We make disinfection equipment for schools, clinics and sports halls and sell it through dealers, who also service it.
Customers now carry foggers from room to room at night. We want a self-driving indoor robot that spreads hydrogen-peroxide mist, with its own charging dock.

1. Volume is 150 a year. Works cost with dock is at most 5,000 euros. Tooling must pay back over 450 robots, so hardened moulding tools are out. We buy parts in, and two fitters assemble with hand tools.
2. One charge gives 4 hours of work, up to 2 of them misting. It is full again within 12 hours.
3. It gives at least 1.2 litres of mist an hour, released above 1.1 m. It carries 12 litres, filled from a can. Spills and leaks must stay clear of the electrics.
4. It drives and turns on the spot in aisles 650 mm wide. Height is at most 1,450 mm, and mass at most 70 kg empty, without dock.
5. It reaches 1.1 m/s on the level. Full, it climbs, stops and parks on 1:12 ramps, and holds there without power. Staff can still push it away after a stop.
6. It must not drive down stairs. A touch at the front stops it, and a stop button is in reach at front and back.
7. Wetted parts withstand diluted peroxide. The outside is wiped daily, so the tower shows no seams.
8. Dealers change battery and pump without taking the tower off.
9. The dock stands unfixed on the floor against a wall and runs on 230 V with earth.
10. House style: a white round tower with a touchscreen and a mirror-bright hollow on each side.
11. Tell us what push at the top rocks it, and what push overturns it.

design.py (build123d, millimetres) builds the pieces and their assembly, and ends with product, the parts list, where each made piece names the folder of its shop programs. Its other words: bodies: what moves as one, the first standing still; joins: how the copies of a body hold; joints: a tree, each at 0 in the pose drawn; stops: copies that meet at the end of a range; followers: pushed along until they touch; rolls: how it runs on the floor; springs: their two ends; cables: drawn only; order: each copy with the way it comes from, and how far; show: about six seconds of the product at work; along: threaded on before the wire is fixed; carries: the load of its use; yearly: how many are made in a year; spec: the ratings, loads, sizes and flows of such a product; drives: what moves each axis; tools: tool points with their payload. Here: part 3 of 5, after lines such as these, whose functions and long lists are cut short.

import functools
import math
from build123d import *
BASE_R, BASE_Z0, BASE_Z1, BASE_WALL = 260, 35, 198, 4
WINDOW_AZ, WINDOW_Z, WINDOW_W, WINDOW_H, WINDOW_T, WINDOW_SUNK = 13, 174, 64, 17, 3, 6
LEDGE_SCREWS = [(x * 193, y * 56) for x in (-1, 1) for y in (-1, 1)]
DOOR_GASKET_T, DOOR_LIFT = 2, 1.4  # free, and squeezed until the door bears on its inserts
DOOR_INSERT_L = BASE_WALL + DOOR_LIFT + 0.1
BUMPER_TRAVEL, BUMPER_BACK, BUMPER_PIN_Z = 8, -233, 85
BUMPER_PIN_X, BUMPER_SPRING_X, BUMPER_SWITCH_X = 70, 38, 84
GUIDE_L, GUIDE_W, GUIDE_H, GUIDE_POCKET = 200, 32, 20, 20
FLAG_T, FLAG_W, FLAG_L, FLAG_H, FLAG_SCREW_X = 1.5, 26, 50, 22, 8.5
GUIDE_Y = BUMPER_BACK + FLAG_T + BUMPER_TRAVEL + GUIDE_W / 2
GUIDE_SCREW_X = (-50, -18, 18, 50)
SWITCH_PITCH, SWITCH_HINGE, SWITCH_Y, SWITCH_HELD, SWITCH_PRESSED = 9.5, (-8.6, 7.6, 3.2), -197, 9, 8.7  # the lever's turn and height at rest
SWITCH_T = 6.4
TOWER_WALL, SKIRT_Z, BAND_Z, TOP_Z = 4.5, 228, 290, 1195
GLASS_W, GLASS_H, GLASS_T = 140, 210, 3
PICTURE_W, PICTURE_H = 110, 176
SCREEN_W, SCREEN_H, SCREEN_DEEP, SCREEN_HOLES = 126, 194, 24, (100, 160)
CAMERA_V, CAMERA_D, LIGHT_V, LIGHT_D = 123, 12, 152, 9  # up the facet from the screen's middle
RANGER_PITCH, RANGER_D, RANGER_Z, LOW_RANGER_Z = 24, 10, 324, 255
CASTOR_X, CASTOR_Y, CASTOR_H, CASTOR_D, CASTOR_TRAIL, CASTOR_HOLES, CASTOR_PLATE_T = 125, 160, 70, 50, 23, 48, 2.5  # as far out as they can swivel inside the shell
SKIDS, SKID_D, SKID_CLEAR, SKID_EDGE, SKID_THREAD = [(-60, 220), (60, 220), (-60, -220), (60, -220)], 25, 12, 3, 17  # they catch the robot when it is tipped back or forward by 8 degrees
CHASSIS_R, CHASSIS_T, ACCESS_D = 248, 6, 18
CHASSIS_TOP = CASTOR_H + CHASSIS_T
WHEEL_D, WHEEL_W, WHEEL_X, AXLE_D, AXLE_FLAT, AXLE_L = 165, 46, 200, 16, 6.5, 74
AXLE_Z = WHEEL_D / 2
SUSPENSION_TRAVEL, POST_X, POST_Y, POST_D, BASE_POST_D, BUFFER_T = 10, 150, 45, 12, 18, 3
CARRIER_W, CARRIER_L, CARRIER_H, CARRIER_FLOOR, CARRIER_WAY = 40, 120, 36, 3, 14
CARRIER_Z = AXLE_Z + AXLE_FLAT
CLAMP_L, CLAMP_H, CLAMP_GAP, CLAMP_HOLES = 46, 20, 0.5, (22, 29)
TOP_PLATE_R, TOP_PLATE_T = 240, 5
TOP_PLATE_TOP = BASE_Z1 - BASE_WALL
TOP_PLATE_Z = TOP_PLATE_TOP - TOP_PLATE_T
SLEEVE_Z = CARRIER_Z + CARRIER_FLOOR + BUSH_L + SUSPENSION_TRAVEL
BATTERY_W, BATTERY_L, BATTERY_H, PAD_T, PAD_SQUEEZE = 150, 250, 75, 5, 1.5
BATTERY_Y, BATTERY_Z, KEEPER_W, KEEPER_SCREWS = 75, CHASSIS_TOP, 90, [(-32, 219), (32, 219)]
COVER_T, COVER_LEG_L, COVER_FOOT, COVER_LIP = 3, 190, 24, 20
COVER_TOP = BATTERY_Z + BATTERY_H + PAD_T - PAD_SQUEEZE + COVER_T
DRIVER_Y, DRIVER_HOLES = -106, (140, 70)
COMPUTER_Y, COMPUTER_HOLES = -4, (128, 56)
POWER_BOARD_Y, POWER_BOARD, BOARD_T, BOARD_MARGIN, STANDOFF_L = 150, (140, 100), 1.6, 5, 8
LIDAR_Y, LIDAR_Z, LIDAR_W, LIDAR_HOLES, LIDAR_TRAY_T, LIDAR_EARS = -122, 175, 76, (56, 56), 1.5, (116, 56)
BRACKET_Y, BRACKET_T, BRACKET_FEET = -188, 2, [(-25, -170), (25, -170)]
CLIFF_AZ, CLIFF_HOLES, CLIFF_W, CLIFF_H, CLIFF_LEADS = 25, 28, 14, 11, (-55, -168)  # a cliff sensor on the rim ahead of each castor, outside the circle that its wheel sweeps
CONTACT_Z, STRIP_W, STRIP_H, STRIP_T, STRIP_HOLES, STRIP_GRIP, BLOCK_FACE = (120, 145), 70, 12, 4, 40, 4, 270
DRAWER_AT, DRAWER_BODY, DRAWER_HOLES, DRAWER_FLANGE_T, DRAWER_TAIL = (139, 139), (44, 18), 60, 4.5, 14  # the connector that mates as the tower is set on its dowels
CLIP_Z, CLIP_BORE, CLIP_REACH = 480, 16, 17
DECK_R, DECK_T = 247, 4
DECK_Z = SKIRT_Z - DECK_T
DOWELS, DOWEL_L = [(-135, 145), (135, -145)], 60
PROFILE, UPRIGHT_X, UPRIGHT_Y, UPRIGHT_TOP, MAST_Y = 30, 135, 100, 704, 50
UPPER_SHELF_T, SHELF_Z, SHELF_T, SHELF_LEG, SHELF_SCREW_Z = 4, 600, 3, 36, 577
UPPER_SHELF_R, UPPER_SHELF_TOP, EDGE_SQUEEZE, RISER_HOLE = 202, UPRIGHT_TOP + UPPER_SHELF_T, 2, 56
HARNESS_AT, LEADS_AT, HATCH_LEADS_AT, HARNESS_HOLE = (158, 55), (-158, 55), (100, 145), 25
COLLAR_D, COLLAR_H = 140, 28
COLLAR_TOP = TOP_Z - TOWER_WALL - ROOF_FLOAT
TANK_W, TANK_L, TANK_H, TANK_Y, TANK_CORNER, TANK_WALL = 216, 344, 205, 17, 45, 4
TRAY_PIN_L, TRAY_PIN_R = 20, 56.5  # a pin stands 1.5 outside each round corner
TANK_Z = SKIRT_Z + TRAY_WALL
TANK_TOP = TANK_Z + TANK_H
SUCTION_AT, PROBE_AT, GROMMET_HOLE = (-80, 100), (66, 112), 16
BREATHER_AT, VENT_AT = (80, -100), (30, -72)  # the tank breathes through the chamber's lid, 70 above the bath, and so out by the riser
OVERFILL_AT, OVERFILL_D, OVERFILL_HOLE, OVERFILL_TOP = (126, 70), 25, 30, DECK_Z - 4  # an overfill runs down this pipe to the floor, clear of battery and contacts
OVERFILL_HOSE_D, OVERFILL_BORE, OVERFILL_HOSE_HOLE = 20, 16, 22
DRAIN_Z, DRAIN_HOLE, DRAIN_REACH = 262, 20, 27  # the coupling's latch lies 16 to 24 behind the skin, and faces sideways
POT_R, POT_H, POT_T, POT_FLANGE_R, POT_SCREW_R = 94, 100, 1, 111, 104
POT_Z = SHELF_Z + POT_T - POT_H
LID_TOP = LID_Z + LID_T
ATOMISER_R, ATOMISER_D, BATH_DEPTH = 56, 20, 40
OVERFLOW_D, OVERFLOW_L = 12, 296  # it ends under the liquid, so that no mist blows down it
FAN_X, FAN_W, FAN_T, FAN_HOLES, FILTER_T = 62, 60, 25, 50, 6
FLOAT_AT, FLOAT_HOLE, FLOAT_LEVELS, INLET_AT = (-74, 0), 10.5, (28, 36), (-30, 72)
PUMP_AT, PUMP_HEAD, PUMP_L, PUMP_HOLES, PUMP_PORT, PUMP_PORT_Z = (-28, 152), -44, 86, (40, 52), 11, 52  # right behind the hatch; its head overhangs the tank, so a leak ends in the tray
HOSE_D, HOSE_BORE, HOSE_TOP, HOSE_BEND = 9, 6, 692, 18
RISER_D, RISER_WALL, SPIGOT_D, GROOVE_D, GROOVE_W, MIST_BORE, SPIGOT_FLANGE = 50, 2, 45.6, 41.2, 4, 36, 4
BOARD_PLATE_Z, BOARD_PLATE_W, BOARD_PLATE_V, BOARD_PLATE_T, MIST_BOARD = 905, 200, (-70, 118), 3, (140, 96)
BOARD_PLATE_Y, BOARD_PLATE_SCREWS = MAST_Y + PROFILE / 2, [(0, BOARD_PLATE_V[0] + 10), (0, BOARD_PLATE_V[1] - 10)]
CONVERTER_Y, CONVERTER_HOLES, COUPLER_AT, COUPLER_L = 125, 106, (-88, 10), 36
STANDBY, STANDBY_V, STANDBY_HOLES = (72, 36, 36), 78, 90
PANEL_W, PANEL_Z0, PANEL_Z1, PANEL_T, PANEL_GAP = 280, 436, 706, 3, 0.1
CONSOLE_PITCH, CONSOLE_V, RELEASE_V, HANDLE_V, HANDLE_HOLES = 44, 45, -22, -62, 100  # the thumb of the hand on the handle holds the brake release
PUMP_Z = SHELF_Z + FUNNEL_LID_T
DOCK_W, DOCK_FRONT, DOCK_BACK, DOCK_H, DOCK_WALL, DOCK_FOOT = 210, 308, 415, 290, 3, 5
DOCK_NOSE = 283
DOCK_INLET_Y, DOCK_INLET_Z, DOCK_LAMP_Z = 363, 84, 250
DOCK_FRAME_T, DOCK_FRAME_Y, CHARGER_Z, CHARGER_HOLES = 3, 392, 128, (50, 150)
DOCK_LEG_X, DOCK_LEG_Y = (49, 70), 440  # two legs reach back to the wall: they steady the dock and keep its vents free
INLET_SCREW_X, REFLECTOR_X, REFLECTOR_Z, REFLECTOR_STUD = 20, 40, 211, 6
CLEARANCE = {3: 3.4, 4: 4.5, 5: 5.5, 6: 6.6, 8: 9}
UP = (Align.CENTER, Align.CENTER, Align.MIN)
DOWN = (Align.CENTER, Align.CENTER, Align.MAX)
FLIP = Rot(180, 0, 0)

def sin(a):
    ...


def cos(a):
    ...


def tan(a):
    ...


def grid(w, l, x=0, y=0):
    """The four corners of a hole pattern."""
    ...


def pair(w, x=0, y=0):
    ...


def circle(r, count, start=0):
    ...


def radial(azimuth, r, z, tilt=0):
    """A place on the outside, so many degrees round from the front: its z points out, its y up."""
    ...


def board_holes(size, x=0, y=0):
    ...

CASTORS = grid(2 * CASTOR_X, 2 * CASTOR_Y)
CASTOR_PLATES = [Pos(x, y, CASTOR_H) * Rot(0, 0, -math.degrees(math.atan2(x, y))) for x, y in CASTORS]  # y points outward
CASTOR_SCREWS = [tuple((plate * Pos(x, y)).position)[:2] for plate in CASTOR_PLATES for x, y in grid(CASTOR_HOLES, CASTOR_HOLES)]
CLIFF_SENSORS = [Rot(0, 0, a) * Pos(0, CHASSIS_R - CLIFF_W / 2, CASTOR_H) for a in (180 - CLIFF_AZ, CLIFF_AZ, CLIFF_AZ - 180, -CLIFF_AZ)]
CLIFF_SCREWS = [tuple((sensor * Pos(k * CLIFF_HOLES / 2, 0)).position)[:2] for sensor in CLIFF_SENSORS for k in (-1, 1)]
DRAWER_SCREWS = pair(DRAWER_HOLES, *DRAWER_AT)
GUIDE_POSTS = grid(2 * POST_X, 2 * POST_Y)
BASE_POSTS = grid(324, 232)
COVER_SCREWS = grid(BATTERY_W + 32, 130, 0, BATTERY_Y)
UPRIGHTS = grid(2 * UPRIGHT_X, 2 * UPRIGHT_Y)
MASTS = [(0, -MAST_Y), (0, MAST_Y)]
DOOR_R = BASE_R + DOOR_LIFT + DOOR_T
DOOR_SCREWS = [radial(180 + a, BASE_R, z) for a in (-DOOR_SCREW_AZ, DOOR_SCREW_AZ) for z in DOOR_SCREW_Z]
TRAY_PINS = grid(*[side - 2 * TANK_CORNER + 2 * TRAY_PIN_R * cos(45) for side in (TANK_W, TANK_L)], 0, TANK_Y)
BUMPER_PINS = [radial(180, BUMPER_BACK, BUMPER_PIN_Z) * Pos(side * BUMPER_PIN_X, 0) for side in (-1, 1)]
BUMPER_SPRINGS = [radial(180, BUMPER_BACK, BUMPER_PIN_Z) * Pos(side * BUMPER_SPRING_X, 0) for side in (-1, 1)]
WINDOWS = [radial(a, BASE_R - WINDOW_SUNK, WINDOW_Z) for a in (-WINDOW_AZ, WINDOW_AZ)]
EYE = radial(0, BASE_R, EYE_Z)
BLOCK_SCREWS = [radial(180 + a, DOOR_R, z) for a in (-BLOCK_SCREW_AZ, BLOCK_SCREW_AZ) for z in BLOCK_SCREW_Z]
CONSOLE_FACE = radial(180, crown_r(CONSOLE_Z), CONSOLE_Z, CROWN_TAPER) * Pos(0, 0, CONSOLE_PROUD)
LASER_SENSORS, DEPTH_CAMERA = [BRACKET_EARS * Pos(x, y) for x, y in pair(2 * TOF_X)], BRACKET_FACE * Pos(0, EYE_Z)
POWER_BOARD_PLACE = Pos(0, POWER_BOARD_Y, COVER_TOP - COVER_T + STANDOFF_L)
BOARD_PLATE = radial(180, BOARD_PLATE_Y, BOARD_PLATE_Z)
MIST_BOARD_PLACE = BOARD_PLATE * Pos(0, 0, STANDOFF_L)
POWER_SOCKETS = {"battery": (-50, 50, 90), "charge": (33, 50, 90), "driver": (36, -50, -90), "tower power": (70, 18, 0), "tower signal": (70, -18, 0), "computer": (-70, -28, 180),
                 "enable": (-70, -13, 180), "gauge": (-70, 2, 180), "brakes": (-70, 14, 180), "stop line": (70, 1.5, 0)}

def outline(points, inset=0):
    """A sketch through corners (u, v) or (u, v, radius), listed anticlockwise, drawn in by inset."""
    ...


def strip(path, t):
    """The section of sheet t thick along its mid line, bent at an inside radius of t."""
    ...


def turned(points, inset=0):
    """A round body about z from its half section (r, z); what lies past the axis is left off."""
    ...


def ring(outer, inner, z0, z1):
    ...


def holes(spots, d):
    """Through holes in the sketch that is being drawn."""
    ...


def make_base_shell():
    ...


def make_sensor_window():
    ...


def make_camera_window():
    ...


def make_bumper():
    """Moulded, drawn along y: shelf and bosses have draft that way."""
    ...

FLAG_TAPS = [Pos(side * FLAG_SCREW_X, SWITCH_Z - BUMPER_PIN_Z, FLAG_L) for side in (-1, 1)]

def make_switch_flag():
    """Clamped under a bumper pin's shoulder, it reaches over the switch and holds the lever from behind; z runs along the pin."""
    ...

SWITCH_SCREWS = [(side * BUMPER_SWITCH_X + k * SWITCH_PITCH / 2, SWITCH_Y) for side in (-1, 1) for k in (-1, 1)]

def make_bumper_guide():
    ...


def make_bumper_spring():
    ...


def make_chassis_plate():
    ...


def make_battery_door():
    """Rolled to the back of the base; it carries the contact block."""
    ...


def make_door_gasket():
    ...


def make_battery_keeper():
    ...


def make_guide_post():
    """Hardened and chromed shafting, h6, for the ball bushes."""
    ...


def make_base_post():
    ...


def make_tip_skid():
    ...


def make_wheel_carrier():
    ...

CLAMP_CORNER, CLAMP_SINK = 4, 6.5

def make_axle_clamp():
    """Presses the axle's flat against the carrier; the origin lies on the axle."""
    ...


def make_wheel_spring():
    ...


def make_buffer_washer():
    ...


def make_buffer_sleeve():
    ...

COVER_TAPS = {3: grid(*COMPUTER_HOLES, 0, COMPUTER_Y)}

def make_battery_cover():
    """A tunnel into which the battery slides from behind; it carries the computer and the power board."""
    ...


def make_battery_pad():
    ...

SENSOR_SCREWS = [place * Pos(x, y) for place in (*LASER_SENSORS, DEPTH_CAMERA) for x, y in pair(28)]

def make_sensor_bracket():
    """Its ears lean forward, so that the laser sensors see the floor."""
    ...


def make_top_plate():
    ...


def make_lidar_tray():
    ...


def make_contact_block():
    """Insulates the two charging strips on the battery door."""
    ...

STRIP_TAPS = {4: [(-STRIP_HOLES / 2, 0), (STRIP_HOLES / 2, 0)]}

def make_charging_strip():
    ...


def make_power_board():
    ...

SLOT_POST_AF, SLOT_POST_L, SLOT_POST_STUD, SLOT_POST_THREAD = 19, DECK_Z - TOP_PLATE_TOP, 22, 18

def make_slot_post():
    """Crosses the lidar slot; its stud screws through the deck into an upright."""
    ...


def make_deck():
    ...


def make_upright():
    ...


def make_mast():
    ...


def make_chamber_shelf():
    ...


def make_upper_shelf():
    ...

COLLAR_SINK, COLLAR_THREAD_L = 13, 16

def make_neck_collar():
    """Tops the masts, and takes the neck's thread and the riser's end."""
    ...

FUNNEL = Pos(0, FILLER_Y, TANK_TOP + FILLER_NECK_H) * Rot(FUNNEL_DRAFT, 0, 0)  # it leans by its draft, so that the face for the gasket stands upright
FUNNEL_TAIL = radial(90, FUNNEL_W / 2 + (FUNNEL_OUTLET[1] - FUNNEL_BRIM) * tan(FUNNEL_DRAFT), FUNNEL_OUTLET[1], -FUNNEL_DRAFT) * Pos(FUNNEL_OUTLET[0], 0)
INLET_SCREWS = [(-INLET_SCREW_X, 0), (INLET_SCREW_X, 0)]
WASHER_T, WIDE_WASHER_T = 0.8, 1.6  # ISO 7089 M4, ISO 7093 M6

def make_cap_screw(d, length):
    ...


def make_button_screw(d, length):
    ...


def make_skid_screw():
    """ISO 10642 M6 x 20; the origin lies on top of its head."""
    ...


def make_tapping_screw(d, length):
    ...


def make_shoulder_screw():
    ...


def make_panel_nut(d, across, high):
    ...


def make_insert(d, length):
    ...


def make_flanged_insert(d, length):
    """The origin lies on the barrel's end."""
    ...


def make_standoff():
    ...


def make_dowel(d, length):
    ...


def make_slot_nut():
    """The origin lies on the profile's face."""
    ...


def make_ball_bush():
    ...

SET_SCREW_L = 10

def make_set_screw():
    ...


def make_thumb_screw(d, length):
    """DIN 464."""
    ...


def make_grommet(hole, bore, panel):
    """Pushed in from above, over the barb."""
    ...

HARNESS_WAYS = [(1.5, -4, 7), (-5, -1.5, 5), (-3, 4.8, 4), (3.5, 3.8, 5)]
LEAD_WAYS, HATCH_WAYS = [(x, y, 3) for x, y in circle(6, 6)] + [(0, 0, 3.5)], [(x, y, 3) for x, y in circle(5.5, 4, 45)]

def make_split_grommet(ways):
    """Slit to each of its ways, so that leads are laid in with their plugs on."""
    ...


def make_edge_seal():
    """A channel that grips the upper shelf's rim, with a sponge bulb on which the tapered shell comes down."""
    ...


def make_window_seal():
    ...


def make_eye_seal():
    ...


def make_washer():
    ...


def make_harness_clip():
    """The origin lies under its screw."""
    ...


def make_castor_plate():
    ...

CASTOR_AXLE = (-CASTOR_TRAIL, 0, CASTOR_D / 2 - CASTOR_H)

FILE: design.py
def make_castor_fork():
    x, _, z = CASTOR_AXLE
    with BuildPart() as fork:
        with BuildSketch(Plane.YZ):
            add(strip([(-13.5, -60), (-13.5, -11), (13.5, -11), (13.5, -60)], 2))
        extrude(amount=CASTOR_D, both=True)
        with BuildSketch(Plane.XZ):
            add(outline([(x - 9, z - 7, 6), (x + 6, z - 7, 6), (20, -18), (20, -9), (-19, -9)]))
        extrude(amount=CASTOR_D, both=True, mode=Mode.INTERSECT)
        add(turned([(0, -10), (20, -10), (18.4, -5.7), (0, -5.7)]))
        Cylinder(4.1, 30, mode=Mode.SUBTRACT)
        with Locations(Pos(CASTOR_AXLE) * Rot(90, 0, 0)):
            add(turned([(0, -17.5), (5, -17.5), (5, -14.5), (3, -14.5), (3, 14.5), (5, 14.5), (5, 17.5), (0, 17.5)]))
    return fork.part


def make_castor_wheel():
    r = CASTOR_D / 2
    half = [(r, 10, 3), (19, 10), (17, 5), (7.4, 5), (7.4, 12.3), (3.1, 12.3)]
    with BuildPart() as wheel:
        with Locations(Pos(CASTOR_AXLE) * Rot(90, 0, 0)):
            add(turned([(p[0], -p[1], *p[2:]) for p in half[::-1]] + half))
    return wheel.part


RIM_R = 66


def make_hub_stator():
    """Fixed axle with the wound stator; the hub's z points out of the robot."""
    with BuildPart() as stator:
        add(turned([(4, -AXLE_L), (AXLE_D / 2 - 1, -AXLE_L), (AXLE_D / 2, 1 - AXLE_L), (AXLE_D / 2, -24), (8.5, -24), (8.5, -8.5), (11, -8.5), (11, -3), (41, -3), (41, -13, 3), (58, -13, 2),
                    (58, 13, 2), (41, 13, 3), (41, 3), (11, 3), (11, 8.5), (8.5, 8.5), (8.5, 18), (0, 18), (0, -10), (4, -10)]))
        with Locations((-AXLE_FLAT, 0, -26)):
            Box(5, AXLE_D, AXLE_L, align=(Align.MAX, Align.CENTER, Align.MAX), mode=Mode.SUBTRACT)
    return stator.part


def make_hub_rotor():
    with BuildPart() as rotor:
        add(turned([(9, -22), (21, -22), (25, -19), (RIM_R, -19), (RIM_R, 19), (25, 19), (21, 22), (0, 22), (0, 19), (17.5, 19), (17.5, 8.5), (21, 8.5), (21, 15), (58.6, 15),
                    (58.6, -15), (21, -15), (21, -8.5), (17.5, -8.5), (17.5, -19), (9, -19)]))
        with Locations(*[(x, y, -19) for x, y in circle(61, 6)]):  # the cover's screws
            Cylinder(3.2, 2, align=DOWN)
    return rotor.part


def make_hub_brake():
    """Springs press its lining on the rotor's outer wall, and its coil lifts it off."""
    return ring(82, 44, 3, 14.7)


def make_hub_bearing():
    return ring(35, 17, 0, 10)


def make_tyre():
    with BuildPart() as tyre:
        add(turned([(RIM_R, -WHEEL_W / 2, 2), (AXLE_Z, -WHEEL_W / 2, 10), (AXLE_Z, WHEEL_W / 2, 10), (RIM_R, WHEEL_W / 2, 2)]))
        for z in (-7, 5):
            add(ring(WHEEL_D + 2, WHEEL_D - 4, z, z + 2), mode=Mode.SUBTRACT)
    return tyre.part


BATTERY_PLUG, GAUGE_PLUG = (POWER_SOCKETS["battery"][0], BATTERY_L / 2 + 6, 47), (-62, BATTERY_L / 2 + 6, 20)


def make_battery():
    with BuildPart() as battery:
        Box(BATTERY_W, BATTERY_L, BATTERY_H, align=UP)
        fillet(battery.edges(), 4)
        with Locations(BATTERY_PLUG):
            Box(16, 8, 9, align=(Align.CENTER, Align.MAX, Align.CENTER))
        with Locations(GAUGE_PLUG):
            Box(10, 8, 6, align=(Align.CENTER, Align.MAX, Align.CENTER))
        with BuildSketch(Plane.XY.offset(32)):  # handle
            with Locations((10, BATTERY_L / 2)):
                RectangleRounded(90, 44, 10)
                RectangleRounded(84, 38, 7, mode=Mode.SUBTRACT)
        extrude(amount=8)
    return battery.part


def make_motor_driver():
    with BuildPart() as driver:
        with BuildSketch():
            RectangleRounded(150, 96, 4)
            holes(grid(*DRIVER_HOLES), CLEARANCE[4])
        extrude(amount=3)
        Box(128, 96, 28, align=UP)
        with Locations((-64, -10, 18), (64, -10, 18)):  # motor plugs
            Box(12, 30, 12)
        with Locations((36, 30, 28), (-36, 30, 28), (36, -30, 28), (-36, -30, 28), (-36, 0, 28)):  # supply, bus and enable, and the limit inputs for bumper and cliff sensors
            Box(20, 14, 10, align=UP)
    return driver.part


def make_computer():
    with BuildPart() as computer:
        with BuildSketch():
            RectangleRounded(138, 80, 4)
            holes(grid(*COMPUTER_HOLES), CLEARANCE[3])
        extrude(amount=3)
        Box(116, 80, 28, align=UP)
        with Locations((0, 0, 28)):
            with GridLocations(8, 0, 13, 1):
                Box(5, 80, 14, mode=Mode.SUBTRACT)
        with Locations(*[(x, -40, 11) for x in (-45, -20, 0, 20, 45)]):  # sensor plugs
            Box(13, 8, 7)
        with Locations(*[(x, y, 13) for x in (-58, 58) for y in (-10, 10)]):  # supply, bus and network plugs
            Box(8, 13, 9)
    return computer.part


DRAWER_NOSE, DRAWER_FACE = (38, 12, 11), 20  # the two halves meet so far above the top plate


def drawer_half(high, play):
    """The origin lies under the flange; play: how far it floats in its cut-out."""
    with BuildPart() as half:
        with BuildSketch():
            RectangleRounded(DRAWER_HOLES + 12, DRAWER_BODY[1] + 4, 4)
            holes(pair(DRAWER_HOLES), CLEARANCE[4])
        extrude(amount=DRAWER_FLANGE_T)
        for inset, amount in ((0, high), (play, -DRAWER_TAIL)):
            with BuildSketch():
                RectangleRounded(*[side - 2 * inset for side in DRAWER_BODY], 3)
            extrude(amount=amount)
    return half.part


def make_base_socket():
    w, l, deep = DRAWER_NOSE
    with BuildPart() as receptacle:
        add(drawer_half(DRAWER_FACE, 0))
        with BuildSketch(Plane.XY.offset(DRAWER_FACE)):
            RectangleRounded(w + 0.2, l + 0.2, 2)
        extrude(amount=-deep - 1, mode=Mode.SUBTRACT)
        chamfer(receptacle.faces().sort_by(Axis.Z)[-1].inner_wires()[0].edges(), 1)
    return receptacle.part


def make_tower_plug():
    w, l, deep = DRAWER_NOSE
    shoulder = SLOT_POST_L - DRAWER_FACE - 0.5
    with BuildPart() as plug:
        add(drawer_half(shoulder, 1))
        with BuildSketch(Plane.XY.offset(shoulder)):
            RectangleRounded(w, l, 2)
        extrude(amount=deep)
        chamfer(plug.edges().group_by(Axis.Z)[-1], 1)
    return plug.part


LIDAR_BASE_H = 26


def make_lidar_base():
    with BuildPart() as lidar:
        with BuildSketch():
            RectangleRounded(LIDAR_W, LIDAR_W, 8)
        extrude(amount=LIDAR_BASE_H)
        Box(12, 6, 2, align=DOWN)
        with Locations((0, 0, LIDAR_BASE_H)):
            Hole(8.1, 12)
        with Locations(*grid(*LIDAR_HOLES)):
            Cylinder(1.5, 7, align=UP, mode=Mode.SUBTRACT)
    return lidar.part


def make_lidar_head():
    with BuildPart() as head:
        add(turned([(0, LIDAR_BASE_H - 11.9), (8, LIDAR_BASE_H - 11.9), (8, LIDAR_BASE_H + 0.5), (34, LIDAR_BASE_H + 0.5), (33, LIDAR_BASE_H + 19, 4), (0, LIDAR_BASE_H + 19)]))
        with Locations(*[radial(0, 34, LIDAR_BASE_H + 10) * Pos(x, 0) for x in (-9, 9)]):  # laser and receiver
            Cylinder(5, 10, mode=Mode.SUBTRACT)
    return head.part


def sensor_module(w, h, deep, lenses):
    with BuildPart() as sensor:
        with BuildSketch():
            RectangleRounded(w, h, 3)
        extrude(amount=deep)
        with Locations(*[(x, 0, deep) for x, _ in lenses]):
            Cylinder(lenses[0][1] / 2, 6, align=UP)
        Box(9, 5, 3, align=DOWN)
        with GridLocations(28, 0, 2, 1):
            Cylinder(1.5, 7, align=UP, mode=Mode.SUBTRACT)
    return sensor.part


def make_laser_sensor():
    return sensor_module(52, 18, 26, [(-14, 12), (14, 12)])


def make_cliff_sensor():
    with BuildPart() as sensor:
        with BuildSketch():
            RectangleRounded(CLIFF_HOLES + 8, CLIFF_W, 3)
            holes([(-CLIFF_HOLES / 2, 0), (CLIFF_HOLES / 2, 0)], CLEARANCE[3])
        extrude(amount=-CLIFF_H)
        with Locations((-5, 0, -CLIFF_H), (5, 0, -CLIFF_H)):  # lenses
            Cylinder(4, 2, align=DOWN)
    return sensor.part


def make_depth_camera():
    return sensor_module(44, 32, 48, [(0, 24)])


SWITCH_TOP, SWITCH_FOOT, SWITCH_PLUNGER, SWITCH_LIFT = 7.3, -2.9, -2.5, 12.5


def make_switch_case():
    with BuildPart() as case:
        with Locations((0, (SWITCH_TOP + SWITCH_FOOT) / 2)):
            Box(19.8, SWITCH_TOP - SWITCH_FOOT, SWITCH_T, align=UP)
        chamfer(case.edges().filter_by(Axis.Z), 0.4)
        with GridLocations(SWITCH_PITCH, 0, 2, 1):
            Hole(2.35 / 2)
        with Locations((SWITCH_PLUNGER, SWITCH_TOP - 1.4, SWITCH_T / 2)):
            Box(2.9, 2.8, 2.1, mode=Mode.SUBTRACT)
        with Locations(SWITCH_HINGE):
            Cylinder(0.65, 3.8, mode=Mode.SUBTRACT)
        with BuildSketch(Plane.XY.offset(SWITCH_T - 1.2)):  # joint of case and cover
            with Locations((0, (SWITCH_TOP + SWITCH_FOOT) / 2)):
                Rectangle(19.8, 10.2)
                Rectangle(19.4, 9.8, mode=Mode.SUBTRACT)
        extrude(amount=0.15, mode=Mode.SUBTRACT)
    return case.part


def make_switch_lever():
    under, foot = SWITCH_HINGE[1] + (SWITCH_PLUNGER - SWITCH_HINGE[0]) * tan(SWITCH_LIFT) - 0.1, SWITCH_TOP - 1
    with BuildPart() as lever:
        with Locations(Pos(SWITCH_HINGE) * Rot(0, 0, SWITCH_LIFT)):
            Cylinder(0.6, 3.6)
            Box(16, 0.3, 3.6, align=(Align.MIN, Align.CENTER, Align.CENTER))
        with Locations(Pos(SWITCH_PLUNGER, (under + foot) / 2, SWITCH_T / 2) * Rot(90, 0, 0)):
            Cylinder(1, under - foot)
    return lever.part


def make_switch_terminals():
    with BuildPart() as tabs:
        with Locations(*[(x, SWITCH_FOOT, SWITCH_T / 2) for x in (-8, 0.8, 8)]):
            Box(0.5, 6.4, 3.2, align=(Align.CENTER, Align.MAX, Align.CENTER))
        with Locations(Pos(0, SWITCH_FOOT - 4.2, SWITCH_T / 2) * Rot(0, 90, 0)):
            Cylinder(0.8, 20, mode=Mode.SUBTRACT)
    return tabs.part


# ==== Bought units of the mist path
SEAL_T = 1.5
VALVE_WALL, BILL_WALL = 1, 0.4  # only a duckbill's sleeve grips the seat; its thin bill hangs free


def make_atomiser():
    return turned([(0, -26), (19, -26, 2), (19, 0), (ATOMISER_D / 2, 0), (ATOMISER_D / 2, 11), (8, 11), (8, 7), (0, 7)])


def make_atomiser_seal():
    return ring(30, ATOMISER_D, 0, SEAL_T)


def make_float_seal():
    return ring(18, 10, 0, SEAL_T)

def make_duckbill(d, sleeve, bill, rim):
    """Its slit tip opens under a few mm of liquid from above, and shuts against liquid and vapour from below; the origin lies under its rim."""
    with BuildPart() as valve:
        for inset, mode in ((0, Mode.ADD), (BILL_WALL, Mode.SUBTRACT)):
            r, tip, lip = d / 2 - VALVE_WALL + BILL_WALL - inset, inset - sleeve - bill, BILL_WALL + 0.1 - inset
            with BuildPart(mode=mode):
                with BuildSketch(Plane.XZ):
                    Polygon((-lip, tip), (lip, tip), (r + 0.5, -sleeve), (r + 0.5, SEAL_T), (-r - 0.5, SEAL_T), (-r - 0.5, -sleeve), align=None)
                extrude(amount=d, both=True)
                Cylinder(r, 4 * d, mode=Mode.INTERSECT)
        add(ring(d, d - 2 * VALVE_WALL, -sleeve, SEAL_T))
        if rim:
            add(ring(d + 2 * rim, d - 1, 0, SEAL_T))
    return valve.part


def make_fan_frame():
    with BuildPart() as frame:
        with BuildSketch():
            RectangleRounded(FAN_W, FAN_W, 4)
            holes([(0, 0)], FAN_W - 3)
            holes(grid(FAN_HOLES, FAN_HOLES), 4.3)
        extrude(amount=FAN_T)
        with BuildSketch():
            Circle(15.5)
            with PolarLocations(22, 3):
                Rectangle(14, 3.6)
        extrude(amount=3)
        Cylinder(4, 15, align=UP)
    return frame.part


def make_fan_rotor():
    with BuildPart() as rotor:
        with PolarLocations(21, 7):
            with Locations(Pos(0, 0, 14) * Rot(50, 0, 0)):
                Box(14, 20, 1)
        Cylinder(27.5, FAN_T, align=UP, mode=Mode.INTERSECT)
        add(turned([(4.05, 3.4), (15.5, 3.4), (15.5, FAN_T - 0.5, 1.2), (0, FAN_T - 0.5), (0, 15.1), (4.05, 15.1)]))
    return rotor.part


def make_fan_filter():
    with BuildPart() as guard:
        with BuildSketch():
            RectangleRounded(FAN_W, FAN_W, 4)
            holes(grid(FAN_HOLES, FAN_HOLES), 4.3)
            holes([(5.5 * i, 5.5 * j) for i in range(-4, 5) for j in range(-4, 5) if i * i + j * j <= 20], 4.5)
        extrude(amount=FILTER_T)
    return guard.part


def barb(z):
    """The half section of a tail for the 6 mm hose."""
    return [(3, z), (3, z + 9), (3.5, z + 9), (2.7, z + 14), (2, z + 14)]


PUMP_PORTS = [(PUMP_AT[0] + PUMP_HEAD, PUMP_AT[1] + k * PUMP_PORT) for k in (-1, 1)]


def make_pump():
    with BuildPart() as pump:
        with BuildSketch():
            RectangleRounded(52, 62, 4)
            holes(grid(*PUMP_HOLES), CLEARANCE[4])
        extrude(amount=2)
        Box(24, 24, 12, align=UP)
        with Locations(Pos(PUMP_HEAD, 0, 26) * Rot(0, 90, 0)):
            Cylinder(18, PUMP_L, align=UP)
        with BuildSketch(Plane.YZ.offset(PUMP_HEAD)):
            with Locations((0, 26)):
                RectangleRounded(46, 46, 6)
        extrude(amount=12, both=True)
        with Locations(*[(PUMP_HEAD, k * PUMP_PORT) for k in (-1, 1)]):
            add(turned([(2, PUMP_PORT_Z - 4), (3, PUMP_PORT_Z - 4), *barb(PUMP_PORT_Z - 2)[1:]]))
    return pump.part


def make_inlet_barb():
    with BuildPart() as fitting:
        with BuildSketch():
            RegularPolygon(7, 6, major_radius=False)
            holes([(0, 0)], 4)
        extrude(amount=6)
        add(turned([(2, -9), (5, -9), (5, 6), *barb(6)]))
    return fitting.part


def swept_hose(d, bore, bend, *corners):
    with BuildPart() as tube:
        with BuildLine() as path:
            corners = [Vector(*corner) for corner in corners]
            start = corners[0]
            for a, b, c in zip(corners, corners[1:], corners[2:]):
                u, v = (b - a).normalized(), (c - b).normalized()
                reach = bend * tan(u.get_angle(v) / 2)
                Line(start, b - u * reach)
                start = b + v * reach
                TangentArc(b - u * reach, start, tangent=u)
            Line(start, corners[-1])
        with BuildSketch(Plane(corners[0], z_dir=corners[1] - corners[0])):
            Circle(d / 2)
            holes([(0, 0)], bore)
        sweep(path=path.wire())
    return tube.part


def hose(start, end, top=HOSE_TOP):
    """Up from start, over, and down to end."""
    return swept_hose(HOSE_D, HOSE_BORE, HOSE_BEND, start, (*start[:2], top), (*end[:2], top), end)


STRAINER_Z = TANK_Z + TANK_WALL + 28


def make_suction_hose():
    return hose((*PUMP_PORTS[0], PUMP_Z + PUMP_PORT_Z), (*SUCTION_AT, STRAINER_Z))


def make_feed_hose():
    return hose((*PUMP_PORTS[1], PUMP_Z + PUMP_PORT_Z), (*INLET_AT, LID_TOP + 8))


def make_breather_hose():
    return hose((*BREATHER_AT, TANK_TOP - TANK_WALL - 6), (*VENT_AT, LID_TOP + 8), LID_TOP + 45)


def make_overfill_tail():
    """The origin lies on the funnel's wall."""
    r = OVERFILL_BORE / 2
    return turned([(r - 1.5, -PANEL_T), (r - 0.05, -PANEL_T), (r - 0.05, 0), (r + 4, 0), (r + 4, 3), (r + 0.3, 3), (r + 0.3, 13), (r + 0.8, 13), (r - 0.3, 19), (r - 1.5, 19)])


def make_overfill_hose():
    """It falls all the way, and hangs into the overfill pipe."""
    start, turn = ((FUNNEL * FUNNEL_TAIL * Pos(0, 0, out)).position for out in (4, 46))
    return swept_hose(OVERFILL_HOSE_D, OVERFILL_BORE, 25, start, turn, (110, OVERFILL_AT[1] - 20, TANK_TOP + 40), (*OVERFILL_AT, TANK_TOP - 25), (*OVERFILL_AT, OVERFILL_TOP - 20))


def make_hose_clip():
    with BuildPart() as clip:
        add(ring(HOSE_D + 1, HOSE_D - 0.3, 0, 4))
        with Locations((HOSE_D / 2, 0, 0)):
            Box(3, 3, 4, align=(Align.MIN, Align.CENTER, Align.MIN))
    return clip.part


def make_strainer():
    with BuildPart() as strainer:
        add(turned([(0, -25), (HOSE_D / 2, -25), (HOSE_D / 2, 0), *barb(0), (2, -23), (0, -23)]))
        with Locations(*[Pos(0, 0, z) * Rot(90, 0, 0) for z in (-20, -15, -10)]):
            Cylinder(1.2, HOSE_D + 1, mode=Mode.SUBTRACT)
    return strainer.part


FLOAT_Z, FLOAT_THREAD_L = POT_Z + POT_T + SEAL_T - 0.3, 12


def make_float_switch():
    """It stands in the chamber's floor, so that the lid slides off over it; the origin lies on its seal."""
    low, high = FLOAT_LEVELS
    return turned([(0, -FLOAT_THREAD_L), (5, -FLOAT_THREAD_L), (5, 0), (9, 0), (9, 4), (4, 4), (4, low - 8), (11, low - 8, 2), (11, low + 8, 2), (4, low + 8), (4, high + 10), (6, high + 10), (6, high + 12), (0, high + 12)])


def make_tank_probe():
    return turned([(0, 12 - TANK_H), (6, 12 - TANK_H, 2), (6, 2), (12, 2), (12, 20, 2), (0, 20)])


DRAIN_BOSS_H, DRAIN_THREAD = 6, (13.16, 1.337)  # G1/4


def make_drain_boss():
    """The origin lies on the tank's wall."""
    r, thread = DRAIN_HOLE / 2 - 0.1, DRAIN_THREAD[0] / 2
    return turned([*[(x, -z) for x, z in barb(7)[::-1]], (r - 1, -7), (r, -6), (r, 0), (14, 0), (14, DRAIN_BOSS_H), (thread, DRAIN_BOSS_H), (thread, -5), (2, -5)])


def make_drain_extension():
    r = DRAIN_THREAD[0] / 2
    with BuildPart() as extension:
        with BuildSketch():
            RegularPolygon(9.5, 6, major_radius=False)
        extrude(amount=DRAIN_REACH)
        Cylinder(r, 10, align=DOWN)
        with Locations((0, 0, DRAIN_REACH)):
            CounterBoreHole(4, r, 11)
    return extension.part


def make_drain_coupling():
    """Shut until the tail of a drain hose is pushed in."""
    with BuildPart() as coupling:
        with BuildSketch():
            RegularPolygon(9.5, 6, major_radius=False)
        extrude(amount=6)
        add(turned([(0, -10), (DRAIN_THREAD[0] / 2, -10), (DRAIN_THREAD[0] / 2, 0), (9, 0), (9, 22, 1), (0, 22)]))
        with Locations((0, 10, 17)):  # thumb latch
            Box(12, 5, 8)
        with Locations((0, 0, 22), Pos(0, 0, -10) * FLIP):
            Hole(4, 14)
    return coupling.part


PICKUP_SLOPE, PICKUP_KNEE, PICKUP_L = 20, 28, 66


def make_pickup_hose():
    """From the boss down to the tank's floor, so that the drain siphons it empty."""
    with BuildPart() as tube:
        with BuildLine() as path:
            FilletPolyline((0, 0, -8), (0, 0, -PICKUP_KNEE), (0, -PICKUP_L * sin(PICKUP_SLOPE), -PICKUP_KNEE - PICKUP_L * cos(PICKUP_SLOPE)), radius=30)
        with BuildSketch(Plane.XY.offset(-8)):
            Circle(HOSE_D / 2)
            holes([(0, 0)], HOSE_BORE)
        sweep(path=path.wire())
    return tube.part


def make_converter():
    with BuildPart() as converter:
        with BuildSketch():
            RectangleRounded(CONVERTER_HOLES + 12, 24, 6)
            holes(pair(CONVERTER_HOLES), CLEARANCE[4])
        extrude(amount=3)
        Box(90, 74, 32, align=UP)
        with Locations((0, 0, 32)):  # fins
            with GridLocations(0, 8, 1, 8):
                Box(90, 5, 12, mode=Mode.SUBTRACT)
    return converter.part


def make_standby_battery():
    with BuildPart() as pack:
        Box(*STANDBY, align=UP)
        fillet(pack.edges().filter_by(Axis.Z), 4)
        with BuildSketch():
            RectangleRounded(STANDBY_HOLES + 12, 20, 5)
            holes(pair(STANDBY_HOLES), CLEARANCE[4])
        extrude(amount=3)
    return pack.part


def make_network_coupler():
    with BuildPart() as coupler:
        Box(COUPLER_L, 17, 20, align=UP)
        with Locations((-COUPLER_L / 2, 0, 12), (COUPLER_L / 2, 0, 12)):
            Box(24, 11.8, 8.2, mode=Mode.SUBTRACT)
    return coupler.part


# ==== Bought units in the shells
def make_screen():
    with BuildPart() as screen:
        with BuildSketch():
            RectangleRounded(GLASS_W, GLASS_H, 7)
        extrude(amount=GLASS_T)
        chamfer(screen.edges().group_by(Axis.Z)[-1], 0.8)
        with Locations((0, 0, GLASS_T)):
            Box(PICTURE_W, PICTURE_H, 0.6, mode=Mode.SUBTRACT)
        with BuildSketch():
            RectangleRounded(SCREEN_W, SCREEN_H, 6)
        extrude(amount=-SCREEN_DEEP)
        with Locations(*[(x, y, -SCREEN_DEEP) for x, y in ((25, -40), (0, 55), (-28, 55), (28, 55))]):  # plugs
            Box(14, 8, 4, align=DOWN)
        with Locations(*[(x, y, -SCREEN_DEEP) for x, y in grid(*SCREEN_HOLES)]):
            Cylinder(2, 8, align=UP, mode=Mode.SUBTRACT)
    return screen.part


def make_face_camera():
    with BuildPart() as camera:
        with Locations((0, (CAMERA_V + LIGHT_V) / 2, -TOWER_WALL)):
            Box(24, 48, 6, align=DOWN)
        for v, d in ((CAMERA_V, CAMERA_D), (LIGHT_V, LIGHT_D)):
            with Locations((0, v, -TOWER_WALL)):
                Cylinder(d / 2, TOWER_WALL - 0.3, align=UP)
    return camera.part


def make_speaker():
    return turned([(0, -6), (7, -6), (7, -3.5), (11, -3.5), (14, -1.2), (14, 0), (12, 0), (5, -2), (0, -1)])


def make_ranger():
    with BuildPart() as ranger:
        with Locations((0, 0, -TOWER_WALL - 1.1)):
            Box(40, 18, 10, align=DOWN)
        with GridLocations(RANGER_PITCH, 0, 2, 1):  # each sleeve's lip springs out in front of the wall
            add(turned([(0, -TOWER_WALL - 1.6), (RANGER_D / 2, -TOWER_WALL - 1.6), (RANGER_D / 2, 0), (RANGER_D / 2 + 0.3, 0), (RANGER_D / 2 - 0.3, 0.7), (0, 0.7)]))
    return ranger.part


BUTTON_DEEP = 22


def make_push_button(d):
    r = d / 2
    return turned([(0, -BUTTON_DEEP), (r - 2, -BUTTON_DEEP), (r - 2, -18), (r, -18), (r, 0), (r + 1.3, 0), (r + 1.3, 1), (r, 2), (r - 2, 2), (r - 2, 5.5, 1), (0, 5.5)])


WARNING_SIZE, WARNING_AT = (44, 60), (-38, -8)  # on the console's flat, beside the brake release


def make_warning_label():
    with BuildPart() as label:
        with BuildSketch():
            RectangleRounded(*WARNING_SIZE, 3)
        extrude(amount=0.2)
    return label.part


STOP_DEEP = 47


def make_stop_body():
    return turned([(0, -13), (11, -13), (11, 0), (14.75, 0), (14.75, 11, 1.2), (9.17, 11), (9.17, 5), (0, 5)])


def make_stop_head():
    with BuildPart() as head:
        add(turned([(0, 10.2), (9.02, 10.2), (9.02, 20), (20, 20, 1.5), (20, 39, 9.5), (0, 39)]))
        with BuildSketch(Plane.XY.offset(39)):  # arrows that show the way to turn
            for a in (0, 120, 240):
                SlotArc(CenterArc((0, 0), 7.6, a, 60), 1.4)
                with Locations(Rot(0, 0, a) * Pos(7.6, 0) * Rot(0, 0, 30)):
                    RegularPolygon(2.8, 3)
        extrude(amount=-0.7, mode=Mode.SUBTRACT)
    return head.part


def make_stop_nut():
    with BuildPart() as nut:
        with BuildSketch(Plane.XY.offset(-2)):
            Circle(14.5)
            holes([(0, 0)], 22)
            holes(circle(14.5, 12), 2.9)
        extrude(amount=-6)
    return nut.part


def make_stop_contacts():
    with BuildPart() as contacts:
        with BuildSketch(Plane.XY.offset(-13)):
            RectangleRounded(29.5, 29.5, 2)
        extrude(amount=-6)
        with Locations((-5, 0, -19), (5, 0, -19)):
            Box(9.7, 38, STOP_DEEP - 19, align=DOWN)
        with Locations(*[(x, y, 8 - STOP_DEEP) for x, y in grid(10, 38)]):  # the wires go in here
            Box(4.5, 12, 4.5, mode=Mode.SUBTRACT)
        with Locations(*[(x, y, -STOP_DEEP) for x, y in grid(10, 28)]):  # terminal screws
            Cylinder(3.25, 6, mode=Mode.SUBTRACT)
            with Locations((0, 0, 1)):
                Cylinder(2.75, 2.4, align=UP)
                Box(5.5, 1, 1.6, mode=Mode.SUBTRACT)
    return contacts.part


def make_charge_socket():
    with BuildPart() as socket:
        add(turned([(0, -BUTTON_DEEP), (5, -BUTTON_DEEP), (5, -14), (8, -14), (8, 0), (9.5, 0), (9.5, 2.5), (6.6, 2.5), (6.6, -8), (0, -8)]))
        with Locations((-3.8, 0, -8), (3.8, 0, -8)):
            Cylinder(1, 7, align=UP)
    return socket.part


# ==== Bought units of the dock
CONTACT_REACH = DOCK_NOSE - BLOCK_FACE - STRIP_T / 2  # the docked robot presses the plungers in by 3 of their 6 mm


def make_dock_contact():
    return turned([(0, -24), (6, -24), (6, 0), (8, 0), (8, 2), (3.05, 2), (3.05, -14), (0, -14)])


def make_dock_plunger():
    return turned([(0, -11), (3, -11), (3, CONTACT_REACH - 6), (5.5, CONTACT_REACH - 6), (5.5, CONTACT_REACH, 2), (0, CONTACT_REACH)])


def make_charger():
    with BuildPart() as charger:
        Box(115, 215, 30, align=UP)
        with Locations((0, -107.5, 30)):  # step with the terminals
            Box(95, 34, 28, mode=Mode.SUBTRACT)
        with Locations((-30, 70, 30)):  # socket for the lamp
            Box(8, 6, 4, align=UP)
        with Locations(*grid(*CHARGER_HOLES)):
            Cylinder(2, 6, align=UP, mode=Mode.SUBTRACT)
    return charger.part


def make_wall_buffer():
    return turned([(0, -6), (2, -6), (2, 0), (7.5, 0), (7.5, DOCK_LEG_Y - DOCK_BACK, 2), (0, DOCK_LEG_Y - DOCK_BACK)])


def make_reflector():
    """The scanner finds the dock by a pair of these."""
    r, barb = REFLECTOR_STUD / 2, -DOCK_WALL - 0.7
    return turned([(0, -9), (r - 0.8, -9), (r + 0.5, barb - 0.5), (r, barb), (r, 0), (15, 0), (15, 3, 1), (0, 3)])


def make_dock_lamp():
    return turned([(0, -18), (3, -18), (3, -14), (3.8, -14), (3.8, -9), (4.5, -4.2), (4, -3.7), (4, 0), (6, 0), (6, 1.5), (2.5, 2), (2.5, 4, 1.5), (0, 4)])


LUG_T, LUG_L, LUG_AXIS, TOOTHED_T = 0.8, 18, 2.3, 0.5


def make_toothed_washer():
    return ring(8, 4.3, 0, TOOTHED_T)


def make_earth_lug():
    with BuildPart() as lug:
        with BuildSketch():
            Circle(4)
            Rectangle(10, 4, align=(Align.MIN, Align.CENTER))
            holes([(0, 0)], 4.3)
        extrude(amount=LUG_T)
        with Locations(Pos(LUG_L, 0, LUG_AXIS) * Rot(0, 90, 0)):
            Cylinder(2.2, 10, align=DOWN)
    return lug.part


# IEC 60320 C14: the mouth, and the pins of live, neutral and earth
INLET_MOUTH = [(-12.3, -8.3), (12.3, -8.3), (12.3, 3.3), (7.3, 8.3), (-7.3, 8.3), (-12.3, 3.3)]
INLET_PINS, INLET_DEEP, INLET_FLANGE, PLUG_L = [(-7, -2), (7, -2), (0, 2)], 24, 6, 30
INLET_SEAT = DOCK_WALL + 0.25  # a flat side moulds a little thick


def make_mains_inlet():
    """Its flange lies behind the wall, so a pull on the cord cannot draw it out."""
    with BuildPart() as inlet:
        with BuildSketch(Plane.XY.offset(-INLET_SEAT)):
            RectangleRounded(31, 24, 2)
            SlotCenterToCenter(2 * INLET_SCREW_X, 10)
            holes(INLET_SCREWS, 3)
        extrude(amount=-INLET_FLANGE)
        with BuildSketch(Plane.XY.offset(3)):
            RectangleRounded(27.1, 19.6, 2.3)
        extrude(amount=-19)
        with BuildSketch(Plane.XY.offset(3)):
            add(outline(INLET_MOUTH))
        extrude(amount=-16.5, mode=Mode.SUBTRACT)
        with Locations(*[(x, y, -14) for x, y in INLET_PINS]):
            Box(2, 4, 15.5, align=UP)
        with Locations(*[(x, y, -INLET_DEEP) for x, y in INLET_PINS]):
            Box(0.8, 6.3, 16, align=UP)
    return inlet.part


def make_mains_plug():
    with BuildPart() as plug:
        with BuildSketch(Plane.XY.offset(3)):
            add(outline(INLET_MOUTH, -0.03))
        extrude(amount=-16)
        with BuildSketch(Plane.XY.offset(3)):
            RectangleRounded(26, 20, 3)
        with BuildSketch(Plane.XY.offset(18)):
            RectangleRounded(15, 13, 3)
        loft()
        with Locations((0, 0, 18)):
            Cone(5.5, 4, PLUG_L - 18, align=UP)
        with Locations(*[(x, y, -13) for x, y in INLET_PINS]):
            Box(2.2, 6.5, 15, align=UP, mode=Mode.SUBTRACT)
    return plug.part


WALL_PLUG_D, WALL_PLUG_L = 34, 36


def make_wall_plug():
    with BuildPart() as plug:
        add(turned([(0, 0), (WALL_PLUG_D / 2, 0, 1), (WALL_PLUG_D / 2, 12, 4), (6, 22), (4, WALL_PLUG_L), (0, WALL_PLUG_L)]))
        for turn, reach, length in ((0, 10.3, 21), (120, 7.9, 18), (240, 7.9, 18)):  # GB 1002, 10 A
            with Locations(Rot(0, 0, turn) * Pos(reach, 0)):
                Box(6.4, 1.5, length, align=DOWN)
    return plug.part


def at(spots, z, turn=Location()):
    return [Pos(x, y, z) * turn for x, y in spots]


SIDES = [Rot(0, 0, 0), Rot(0, 0, 180)]  # the drive units at +x and at -x
HUBS = [side * Pos(WHEEL_X, 0, AXLE_Z) * Rot(0, 90, 0) for side in SIDES]
CASTOR_PLACES = at(CASTORS, CASTOR_H, Rot(0, 0, -90))
SWITCHES = [Pos(-BUMPER_SWITCH_X, SWITCH_Y, CHASSIS_TOP + GUIDE_H), Pos(BUMPER_SWITCH_X, SWITCH_Y, CHASSIS_TOP + GUIDE_H + SWITCH_T) * Rot(0, 180, 0)]  # each lever's tip lies at a flag
LEVER_HELD = Pos(SWITCH_HINGE) * Rot(0, 0, -SWITCH_HELD) * Pos(SWITCH_HINGE).inverse()
FLAG_NUTS = [pin * tap for pin, tap in zip(BUMPER_PINS, FLAG_TAPS)][::-1]
FLAG_SCREW_OUT = SWITCH_Y + SWITCH_PRESSED + SET_SCREW_L - BUMPER_BACK - FLAG_L
CONVERTER, COUPLER = Pos(0, CONVERTER_Y, UPPER_SHELF_TOP), BOARD_PLATE * Pos(*COUPLER_AT, BOARD_PLATE_T) * Rot(0, 0, 90)
STANDBY_PLACE = BOARD_PLATE * Pos(0, STANDBY_V, BOARD_PLATE_T)
HANDLE_FEET = [CONSOLE_FACE * Pos(x, v) for x, v in pair(HANDLE_HOLES, 0, HANDLE_V)]
OVERFLOW_Z = POT_Z + POT_T + BATH_DEPTH - OVERFLOW_L
STRIPS = [radial(180, BLOCK_FACE - STRIP_T / 2, z) for z in CONTACT_Z]
SHELF_NUTS = [Pos(math.copysign(UPRIGHT_X - PROFILE / 2, x), y, 0) * radial(90 if x < 0 else -90, 0, SHELF_SCREW_Z) for x, y in UPRIGHTS]
PLATE_NUTS = [BOARD_PLATE * Pos(x, y) for x, y in BOARD_PLATE_SCREWS]
CLIP = radial(90, UPRIGHT_X + PROFILE / 2, CLIP_Z) * Pos(UPRIGHT_Y, 0) * Rot(0, 0, 180)
FAN = Pos(FAN_X, 0, LID_TOP)
DOCK_LAMP = radial(0, -DOCK_FRONT, DOCK_LAMP_Z)
WALL_PLUG = Pos(-190, DOCK_BACK + 10, WALL_PLUG_D / 2) * Rot(0, 90, 0)
CHARGER = radial(0, -DOCK_FRAME_Y, CHARGER_Z)
BEHIND_WALL = Pos(0, 0, -TOWER_WALL - 0.2) * FLIP
BEHIND_PANEL = Pos(0, 0, -PANEL_T) * FLIP

if __name__ == "__main__":
    def copies(piece, places):
        return [place * piece for place in places]

    assembly = Compound(children=[
        # Chassis
        Pos(0, 0, CASTOR_H) * make_chassis_plate(),  # Chassis plate-1
        *copies(make_castor_plate(), CASTOR_PLATES),  # Castor plate
        *copies(make_castor_fork(), CASTOR_PLACES),  # Castor fork
        *copies(make_castor_wheel(), CASTOR_PLACES),  # Castor wheel
        *copies(make_button_screw(6, 8), at(CASTOR_SCREWS, CASTOR_H - CASTOR_PLATE_T, FLIP)),  # Castor screw
        *copies(make_tip_skid(), at(SKIDS, SKID_CLEAR)),  # Tip skid
        *copies(make_skid_screw(), at(SKIDS, CHASSIS_TOP)),  # Skid screw
        *copies(make_base_post(), at(BASE_POSTS, CHASSIS_TOP)),  # Base post
        *copies(make_guide_post(), at(GUIDE_POSTS, CHASSIS_TOP)),  # Guide post
        *copies(make_button_screw(6, 16), at(BASE_POSTS + GUIDE_POSTS, CASTOR_H, FLIP) + at(BASE_POSTS + GUIDE_POSTS, TOP_PLATE_TOP)),  # Post screw
        *copies(make_buffer_washer(), at(GUIDE_POSTS, CHASSIS_TOP)),  # Buffer washer
        *copies(make_buffer_sleeve(), at(GUIDE_POSTS, SLEEVE_Z)),  # Buffer sleeve
        *copies(make_wheel_spring(), at(GUIDE_POSTS, CARRIER_Z + CARRIER_H)),  # Wheel spring
        # Drive units
        *copies(make_wheel_carrier(), [side * Pos(POST_X, 0, CARRIER_Z) for side in SIDES]),  # Wheel carrier
        *copies(make_ball_bush(), [side * Pos(POST_X, y, CARRIER_Z + CARRIER_FLOOR) for side in SIDES for y in (-POST_Y, POST_Y)]),  # Carrier bush
        *copies(make_axle_clamp(), [side * Pos(POST_X, 0, AXLE_Z) for side in SIDES]),  # Axle clamp
        *copies(make_cap_screw(6, 25), [side * place for side in SIDES for place in at(grid(*CLAMP_HOLES, POST_X), CARRIER_Z - CLAMP_GAP - CLAMP_H + CLAMP_SINK, FLIP)]),  # Clamp screw
        *copies(make_hub_stator(), HUBS),  # Hub stator
        *copies(make_hub_brake(), HUBS),  # Hub brake
        *copies(make_hub_bearing(), [hub * Pos(0, 0, z) for hub in HUBS for z in (-18.5, 8.5)]),  # Hub bearing
        *copies(make_hub_rotor(), HUBS),  # Hub rotor
        *copies(make_tyre(), HUBS),  # Tyre
        # Battery and electronics
        Pos(0, BATTERY_Y, BATTERY_Z) * make_battery(),  # Battery-1
        Pos(0, 0, CHASSIS_TOP) * make_battery_keeper(),  # Battery keeper-1
        *copies(make_thumb_screw(5, 10), at(KEEPER_SCREWS, CHASSIS_TOP + COVER_T)),  # Keeper screw
        Pos(0, 0, CHASSIS_TOP) * make_battery_cover(),  # Battery cover-1
        *copies(make_battery_pad(), at([(-35, BATTERY_Y), (35, BATTERY_Y)], COVER_TOP - COVER_T - PAD_T)),  # Battery pad
        *copies(make_button_screw(5, 8), at(COVER_SCREWS, CHASSIS_TOP + COVER_T)),  # Cover screw
        *copies(make_standoff(), at(board_holes(POWER_BOARD, 0, POWER_BOARD_Y), COVER_TOP - COVER_T) + [BOARD_PLATE * Pos(x, y) for x, y in board_holes(MIST_BOARD)]),  # Standoff
        POWER_BOARD_PLACE * make_power_board(),  # Power board-1
        *copies(make_button_screw(3, 6), [board * Pos(x, y, BOARD_T) for board, size in ((POWER_BOARD_PLACE, POWER_BOARD), (MIST_BOARD_PLACE, MIST_BOARD)) for x, y in board_holes(size)]),  # Board screw
        Pos(0, COMPUTER_Y, COVER_TOP) * make_computer(),  # Navigation computer-1
        *copies(make_cap_screw(3, 6), at(COVER_TAPS[3], COVER_TOP + 3)),  # Computer screw
        Pos(0, DRIVER_Y, CHASSIS_TOP) * make_motor_driver(),  # Motor driver-1
        *copies(make_cap_screw(4, 8), at(grid(*DRIVER_HOLES, 0, DRIVER_Y), CHASSIS_TOP + 3) + at(BRACKET_FEET, CHASSIS_TOP + BRACKET_T)),  # Chassis screw
        # Bumper
        Pos(0, 0, 0) * make_bumper(),  # Bumper-1
        *copies(make_insert(6, 12), BUMPER_PINS),  # Bumper insert
        *copies(make_shoulder_screw(), [place * Pos(0, 0, FLAG_T) for place in BUMPER_PINS]),  # Bumper pin
        *copies(make_switch_flag(), BUMPER_PINS),  # Switch flag
        *copies(make_set_screw(), [place * Pos(0, 0, FLAG_SCREW_OUT) for place in FLAG_NUTS]),  # Flag screw
        *copies(make_panel_nut(3, 5.5, 2.4), FLAG_NUTS),  # Flag nut
        *copies(make_bumper_spring(), BUMPER_SPRINGS),  # Bumper spring
        Pos(0, GUIDE_Y, CHASSIS_TOP) * make_bumper_guide(),  # Bumper guide-1
        *copies(make_cap_screw(5, 25), at([(x, GUIDE_Y) for x in GUIDE_SCREW_X], CHASSIS_TOP + GUIDE_H)),  # Guide screw
        *copies(make_switch_case(), SWITCHES),  # Bumper switch
        *copies(make_switch_lever(), [place * LEVER_HELD for place in SWITCHES]),  # Switch lever
        *copies(make_switch_terminals(), SWITCHES),  # Switch terminals
        *copies(make_tapping_screw(2.2, 13), at(SWITCH_SCREWS, CHASSIS_TOP + GUIDE_H + SWITCH_T)),  # Switch screw
        # Sensors of the base
        Pos(0, 0, 0) * make_sensor_bracket(),  # Sensor bracket-1
        *copies(make_laser_sensor(), LASER_SENSORS),  # Laser sensor
        DEPTH_CAMERA * make_depth_camera(),  # Depth camera-1
        *copies(make_button_screw(3, 8), [place * Pos(0, 0, -BRACKET_T) * FLIP for place in SENSOR_SCREWS]),  # Sensor screw
        *copies(make_cliff_sensor(), CLIFF_SENSORS),  # Cliff sensor
        *copies(make_cap_screw(3, 16), at(CLIFF_SCREWS, CASTOR_H - CLIFF_H, FLIP)),  # Cliff screw
        Pos(*CLIFF_LEADS, CHASSIS_TOP) * make_grommet(GROMMET_HOLE, 10, CHASSIS_T),  # Chassis grommet-1
        Pos(0, 0, TOP_PLATE_Z) * make_top_plate(),  # Top plate-1
        *copies(make_dowel(6, DOWEL_L), at(DOWELS, TOP_PLATE_Z)),  # Tower dowel
        Pos(*OVERFILL_AT, TOP_PLATE_TOP) * make_grommet(OVERFILL_HOLE, OVERFILL_D - 0.8, TOP_PLATE_T),  # Base grommet-1
        Pos(*DRAWER_AT, TOP_PLATE_TOP) * make_base_socket(),  # Base socket-1
        Pos(*DRAWER_AT, DECK_Z) * FLIP * make_tower_plug(),  # Tower plug-1
        *copies(make_button_screw(4, 8), at(DRAWER_SCREWS, TOP_PLATE_TOP + DRAWER_FLANGE_T) + at(DRAWER_SCREWS, DECK_Z - DRAWER_FLANGE_T, FLIP)),  # Connector screw
        Pos(0, LIDAR_Y, LIDAR_Z) * make_lidar_tray(),  # Lidar tray-1
        Pos(0, LIDAR_Y, LIDAR_Z) * make_lidar_base(),  # Lidar base-1
        Pos(0, LIDAR_Y, LIDAR_Z) * make_lidar_head(),  # Lidar head-1
        *copies(make_button_screw(3, 6), at(grid(*LIDAR_HOLES, 0, LIDAR_Y), LIDAR_Z - LIDAR_TRAY_T, FLIP)),  # Lidar screw
        *copies(make_button_screw(4, 6), at(grid(*LIDAR_EARS, 0, LIDAR_Y), TOP_PLATE_Z - LIDAR_TRAY_T, FLIP)),  # Tray screw
        # Base shell
        Pos(0, 0, 0) * make_base_shell(),  # Base shell-1
        *copies(make_washer(), at(LEDGE_SCREWS, BASE_Z1)),  # Ledge washer
        *copies(make_button_screw(4, 10), at(LEDGE_SCREWS, BASE_Z1 + WASHER_T)),  # Ledge screw
        *copies(make_window_seal(), WINDOWS),  # Window seal

        EYE * make_eye_seal(),  # Eye seal-1
        *copies(make_sensor_window(), [place * Pos(0, 0, 0.5 - WINDOW_T) for place in WINDOWS]),  # Sensor window
        EYE * Pos(0, 0, 0.5 - WINDOW_T) * make_camera_window(),  # Camera window-1
        Pos(0, 0, 0) * make_contact_block(),  # Contact block-1
        *copies(make_charging_strip(), STRIPS),  # Charging strip
        *copies(make_button_screw(4, 8), [place * Pos(x, y, -STRIP_GRIP) * FLIP for place in STRIPS for x, y in STRIP_TAPS[4]]),  # Strip screw
        Pos(0, 0, 0) * make_battery_door(),  # Battery door-1
        Pos(0, 0, 0) * make_door_gasket(),  # Door gasket-1
        *copies(make_flanged_insert(4, DOOR_INSERT_L), [place * Pos(0, 0, DOOR_LIFT) for place in DOOR_SCREWS]),  # Door insert
        *copies(make_button_screw(4, 8), [place * Pos(0, 0, DOOR_R - BASE_R) for place in DOOR_SCREWS]),  # Door screw
        *copies(make_button_screw(4, 6), [place * Pos(0, 0, 3) for place in BLOCK_SCREWS]),  # Block screw
        # Tower frame
        Pos(0, 0, DECK_Z) * make_deck(),  # Deck-1
        *copies(make_dowel(6, TRAY_PIN_L), at(TRAY_PINS, DECK_Z)),  # Tray pin
        Pos(*OVERFILL_AT, SKIRT_Z) * make_grommet(OVERFILL_HOSE_HOLE, OVERFILL_HOSE_D - 0.6, DECK_T),  # Deck grommet-1
        *copies(make_slot_post(), at(UPRIGHTS, TOP_PLATE_TOP)),  # Slot post
        *copies(make_cap_screw(8, 20), at(UPRIGHTS, TOP_PLATE_Z, FLIP)),  # Tower screw
        *copies(make_upright(), at(UPRIGHTS, SKIRT_Z)),  # Upright
        Pos(0, 0, SHELF_Z) * make_chamber_shelf(),  # Chamber shelf-1
        *copies(make_slot_nut(), SHELF_NUTS + PLATE_NUTS + [CLIP]),  # Slot nut
        *copies(make_button_screw(6, 10), [place * Pos(0, 0, SHELF_T) for place in SHELF_NUTS + PLATE_NUTS + [CLIP]]),  # Slot screw
        CLIP * make_harness_clip(),  # Harness clip-1
        Pos(0, 0, UPRIGHT_TOP) * make_upper_shelf(),  # Upper shelf-1
        Pos(0, 0, UPRIGHT_TOP) * make_edge_seal(),  # Edge seal-1
        Pos(0, 0, UPPER_SHELF_TOP) * make_grommet(RISER_HOLE, RISER_D - 0.6, UPPER_SHELF_T),  # Riser grommet-1
        Pos(*HARNESS_AT, UPPER_SHELF_TOP) * make_split_grommet(HARNESS_WAYS),  # Harness grommet-1
        Pos(*LEADS_AT, UPPER_SHELF_TOP) * make_split_grommet(LEAD_WAYS),  # Lead grommet-1
        Pos(*HATCH_LEADS_AT, UPPER_SHELF_TOP) * make_split_grommet(HATCH_WAYS),  # Hatch grommet-1
        *copies(make_mast(), at(MASTS, UPPER_SHELF_TOP)),  # Mast
        *copies(make_button_screw(8, 20), at(UPRIGHTS, UPPER_SHELF_TOP) + at(MASTS, UPRIGHT_TOP, FLIP)),  # Frame screw
        Pos(0, 0, COLLAR_TOP - COLLAR_H) * make_neck_collar(),  # Neck collar-1
        *copies(make_cap_screw(8, 30), at(MASTS, COLLAR_TOP - COLLAR_SINK)),  # Collar screw
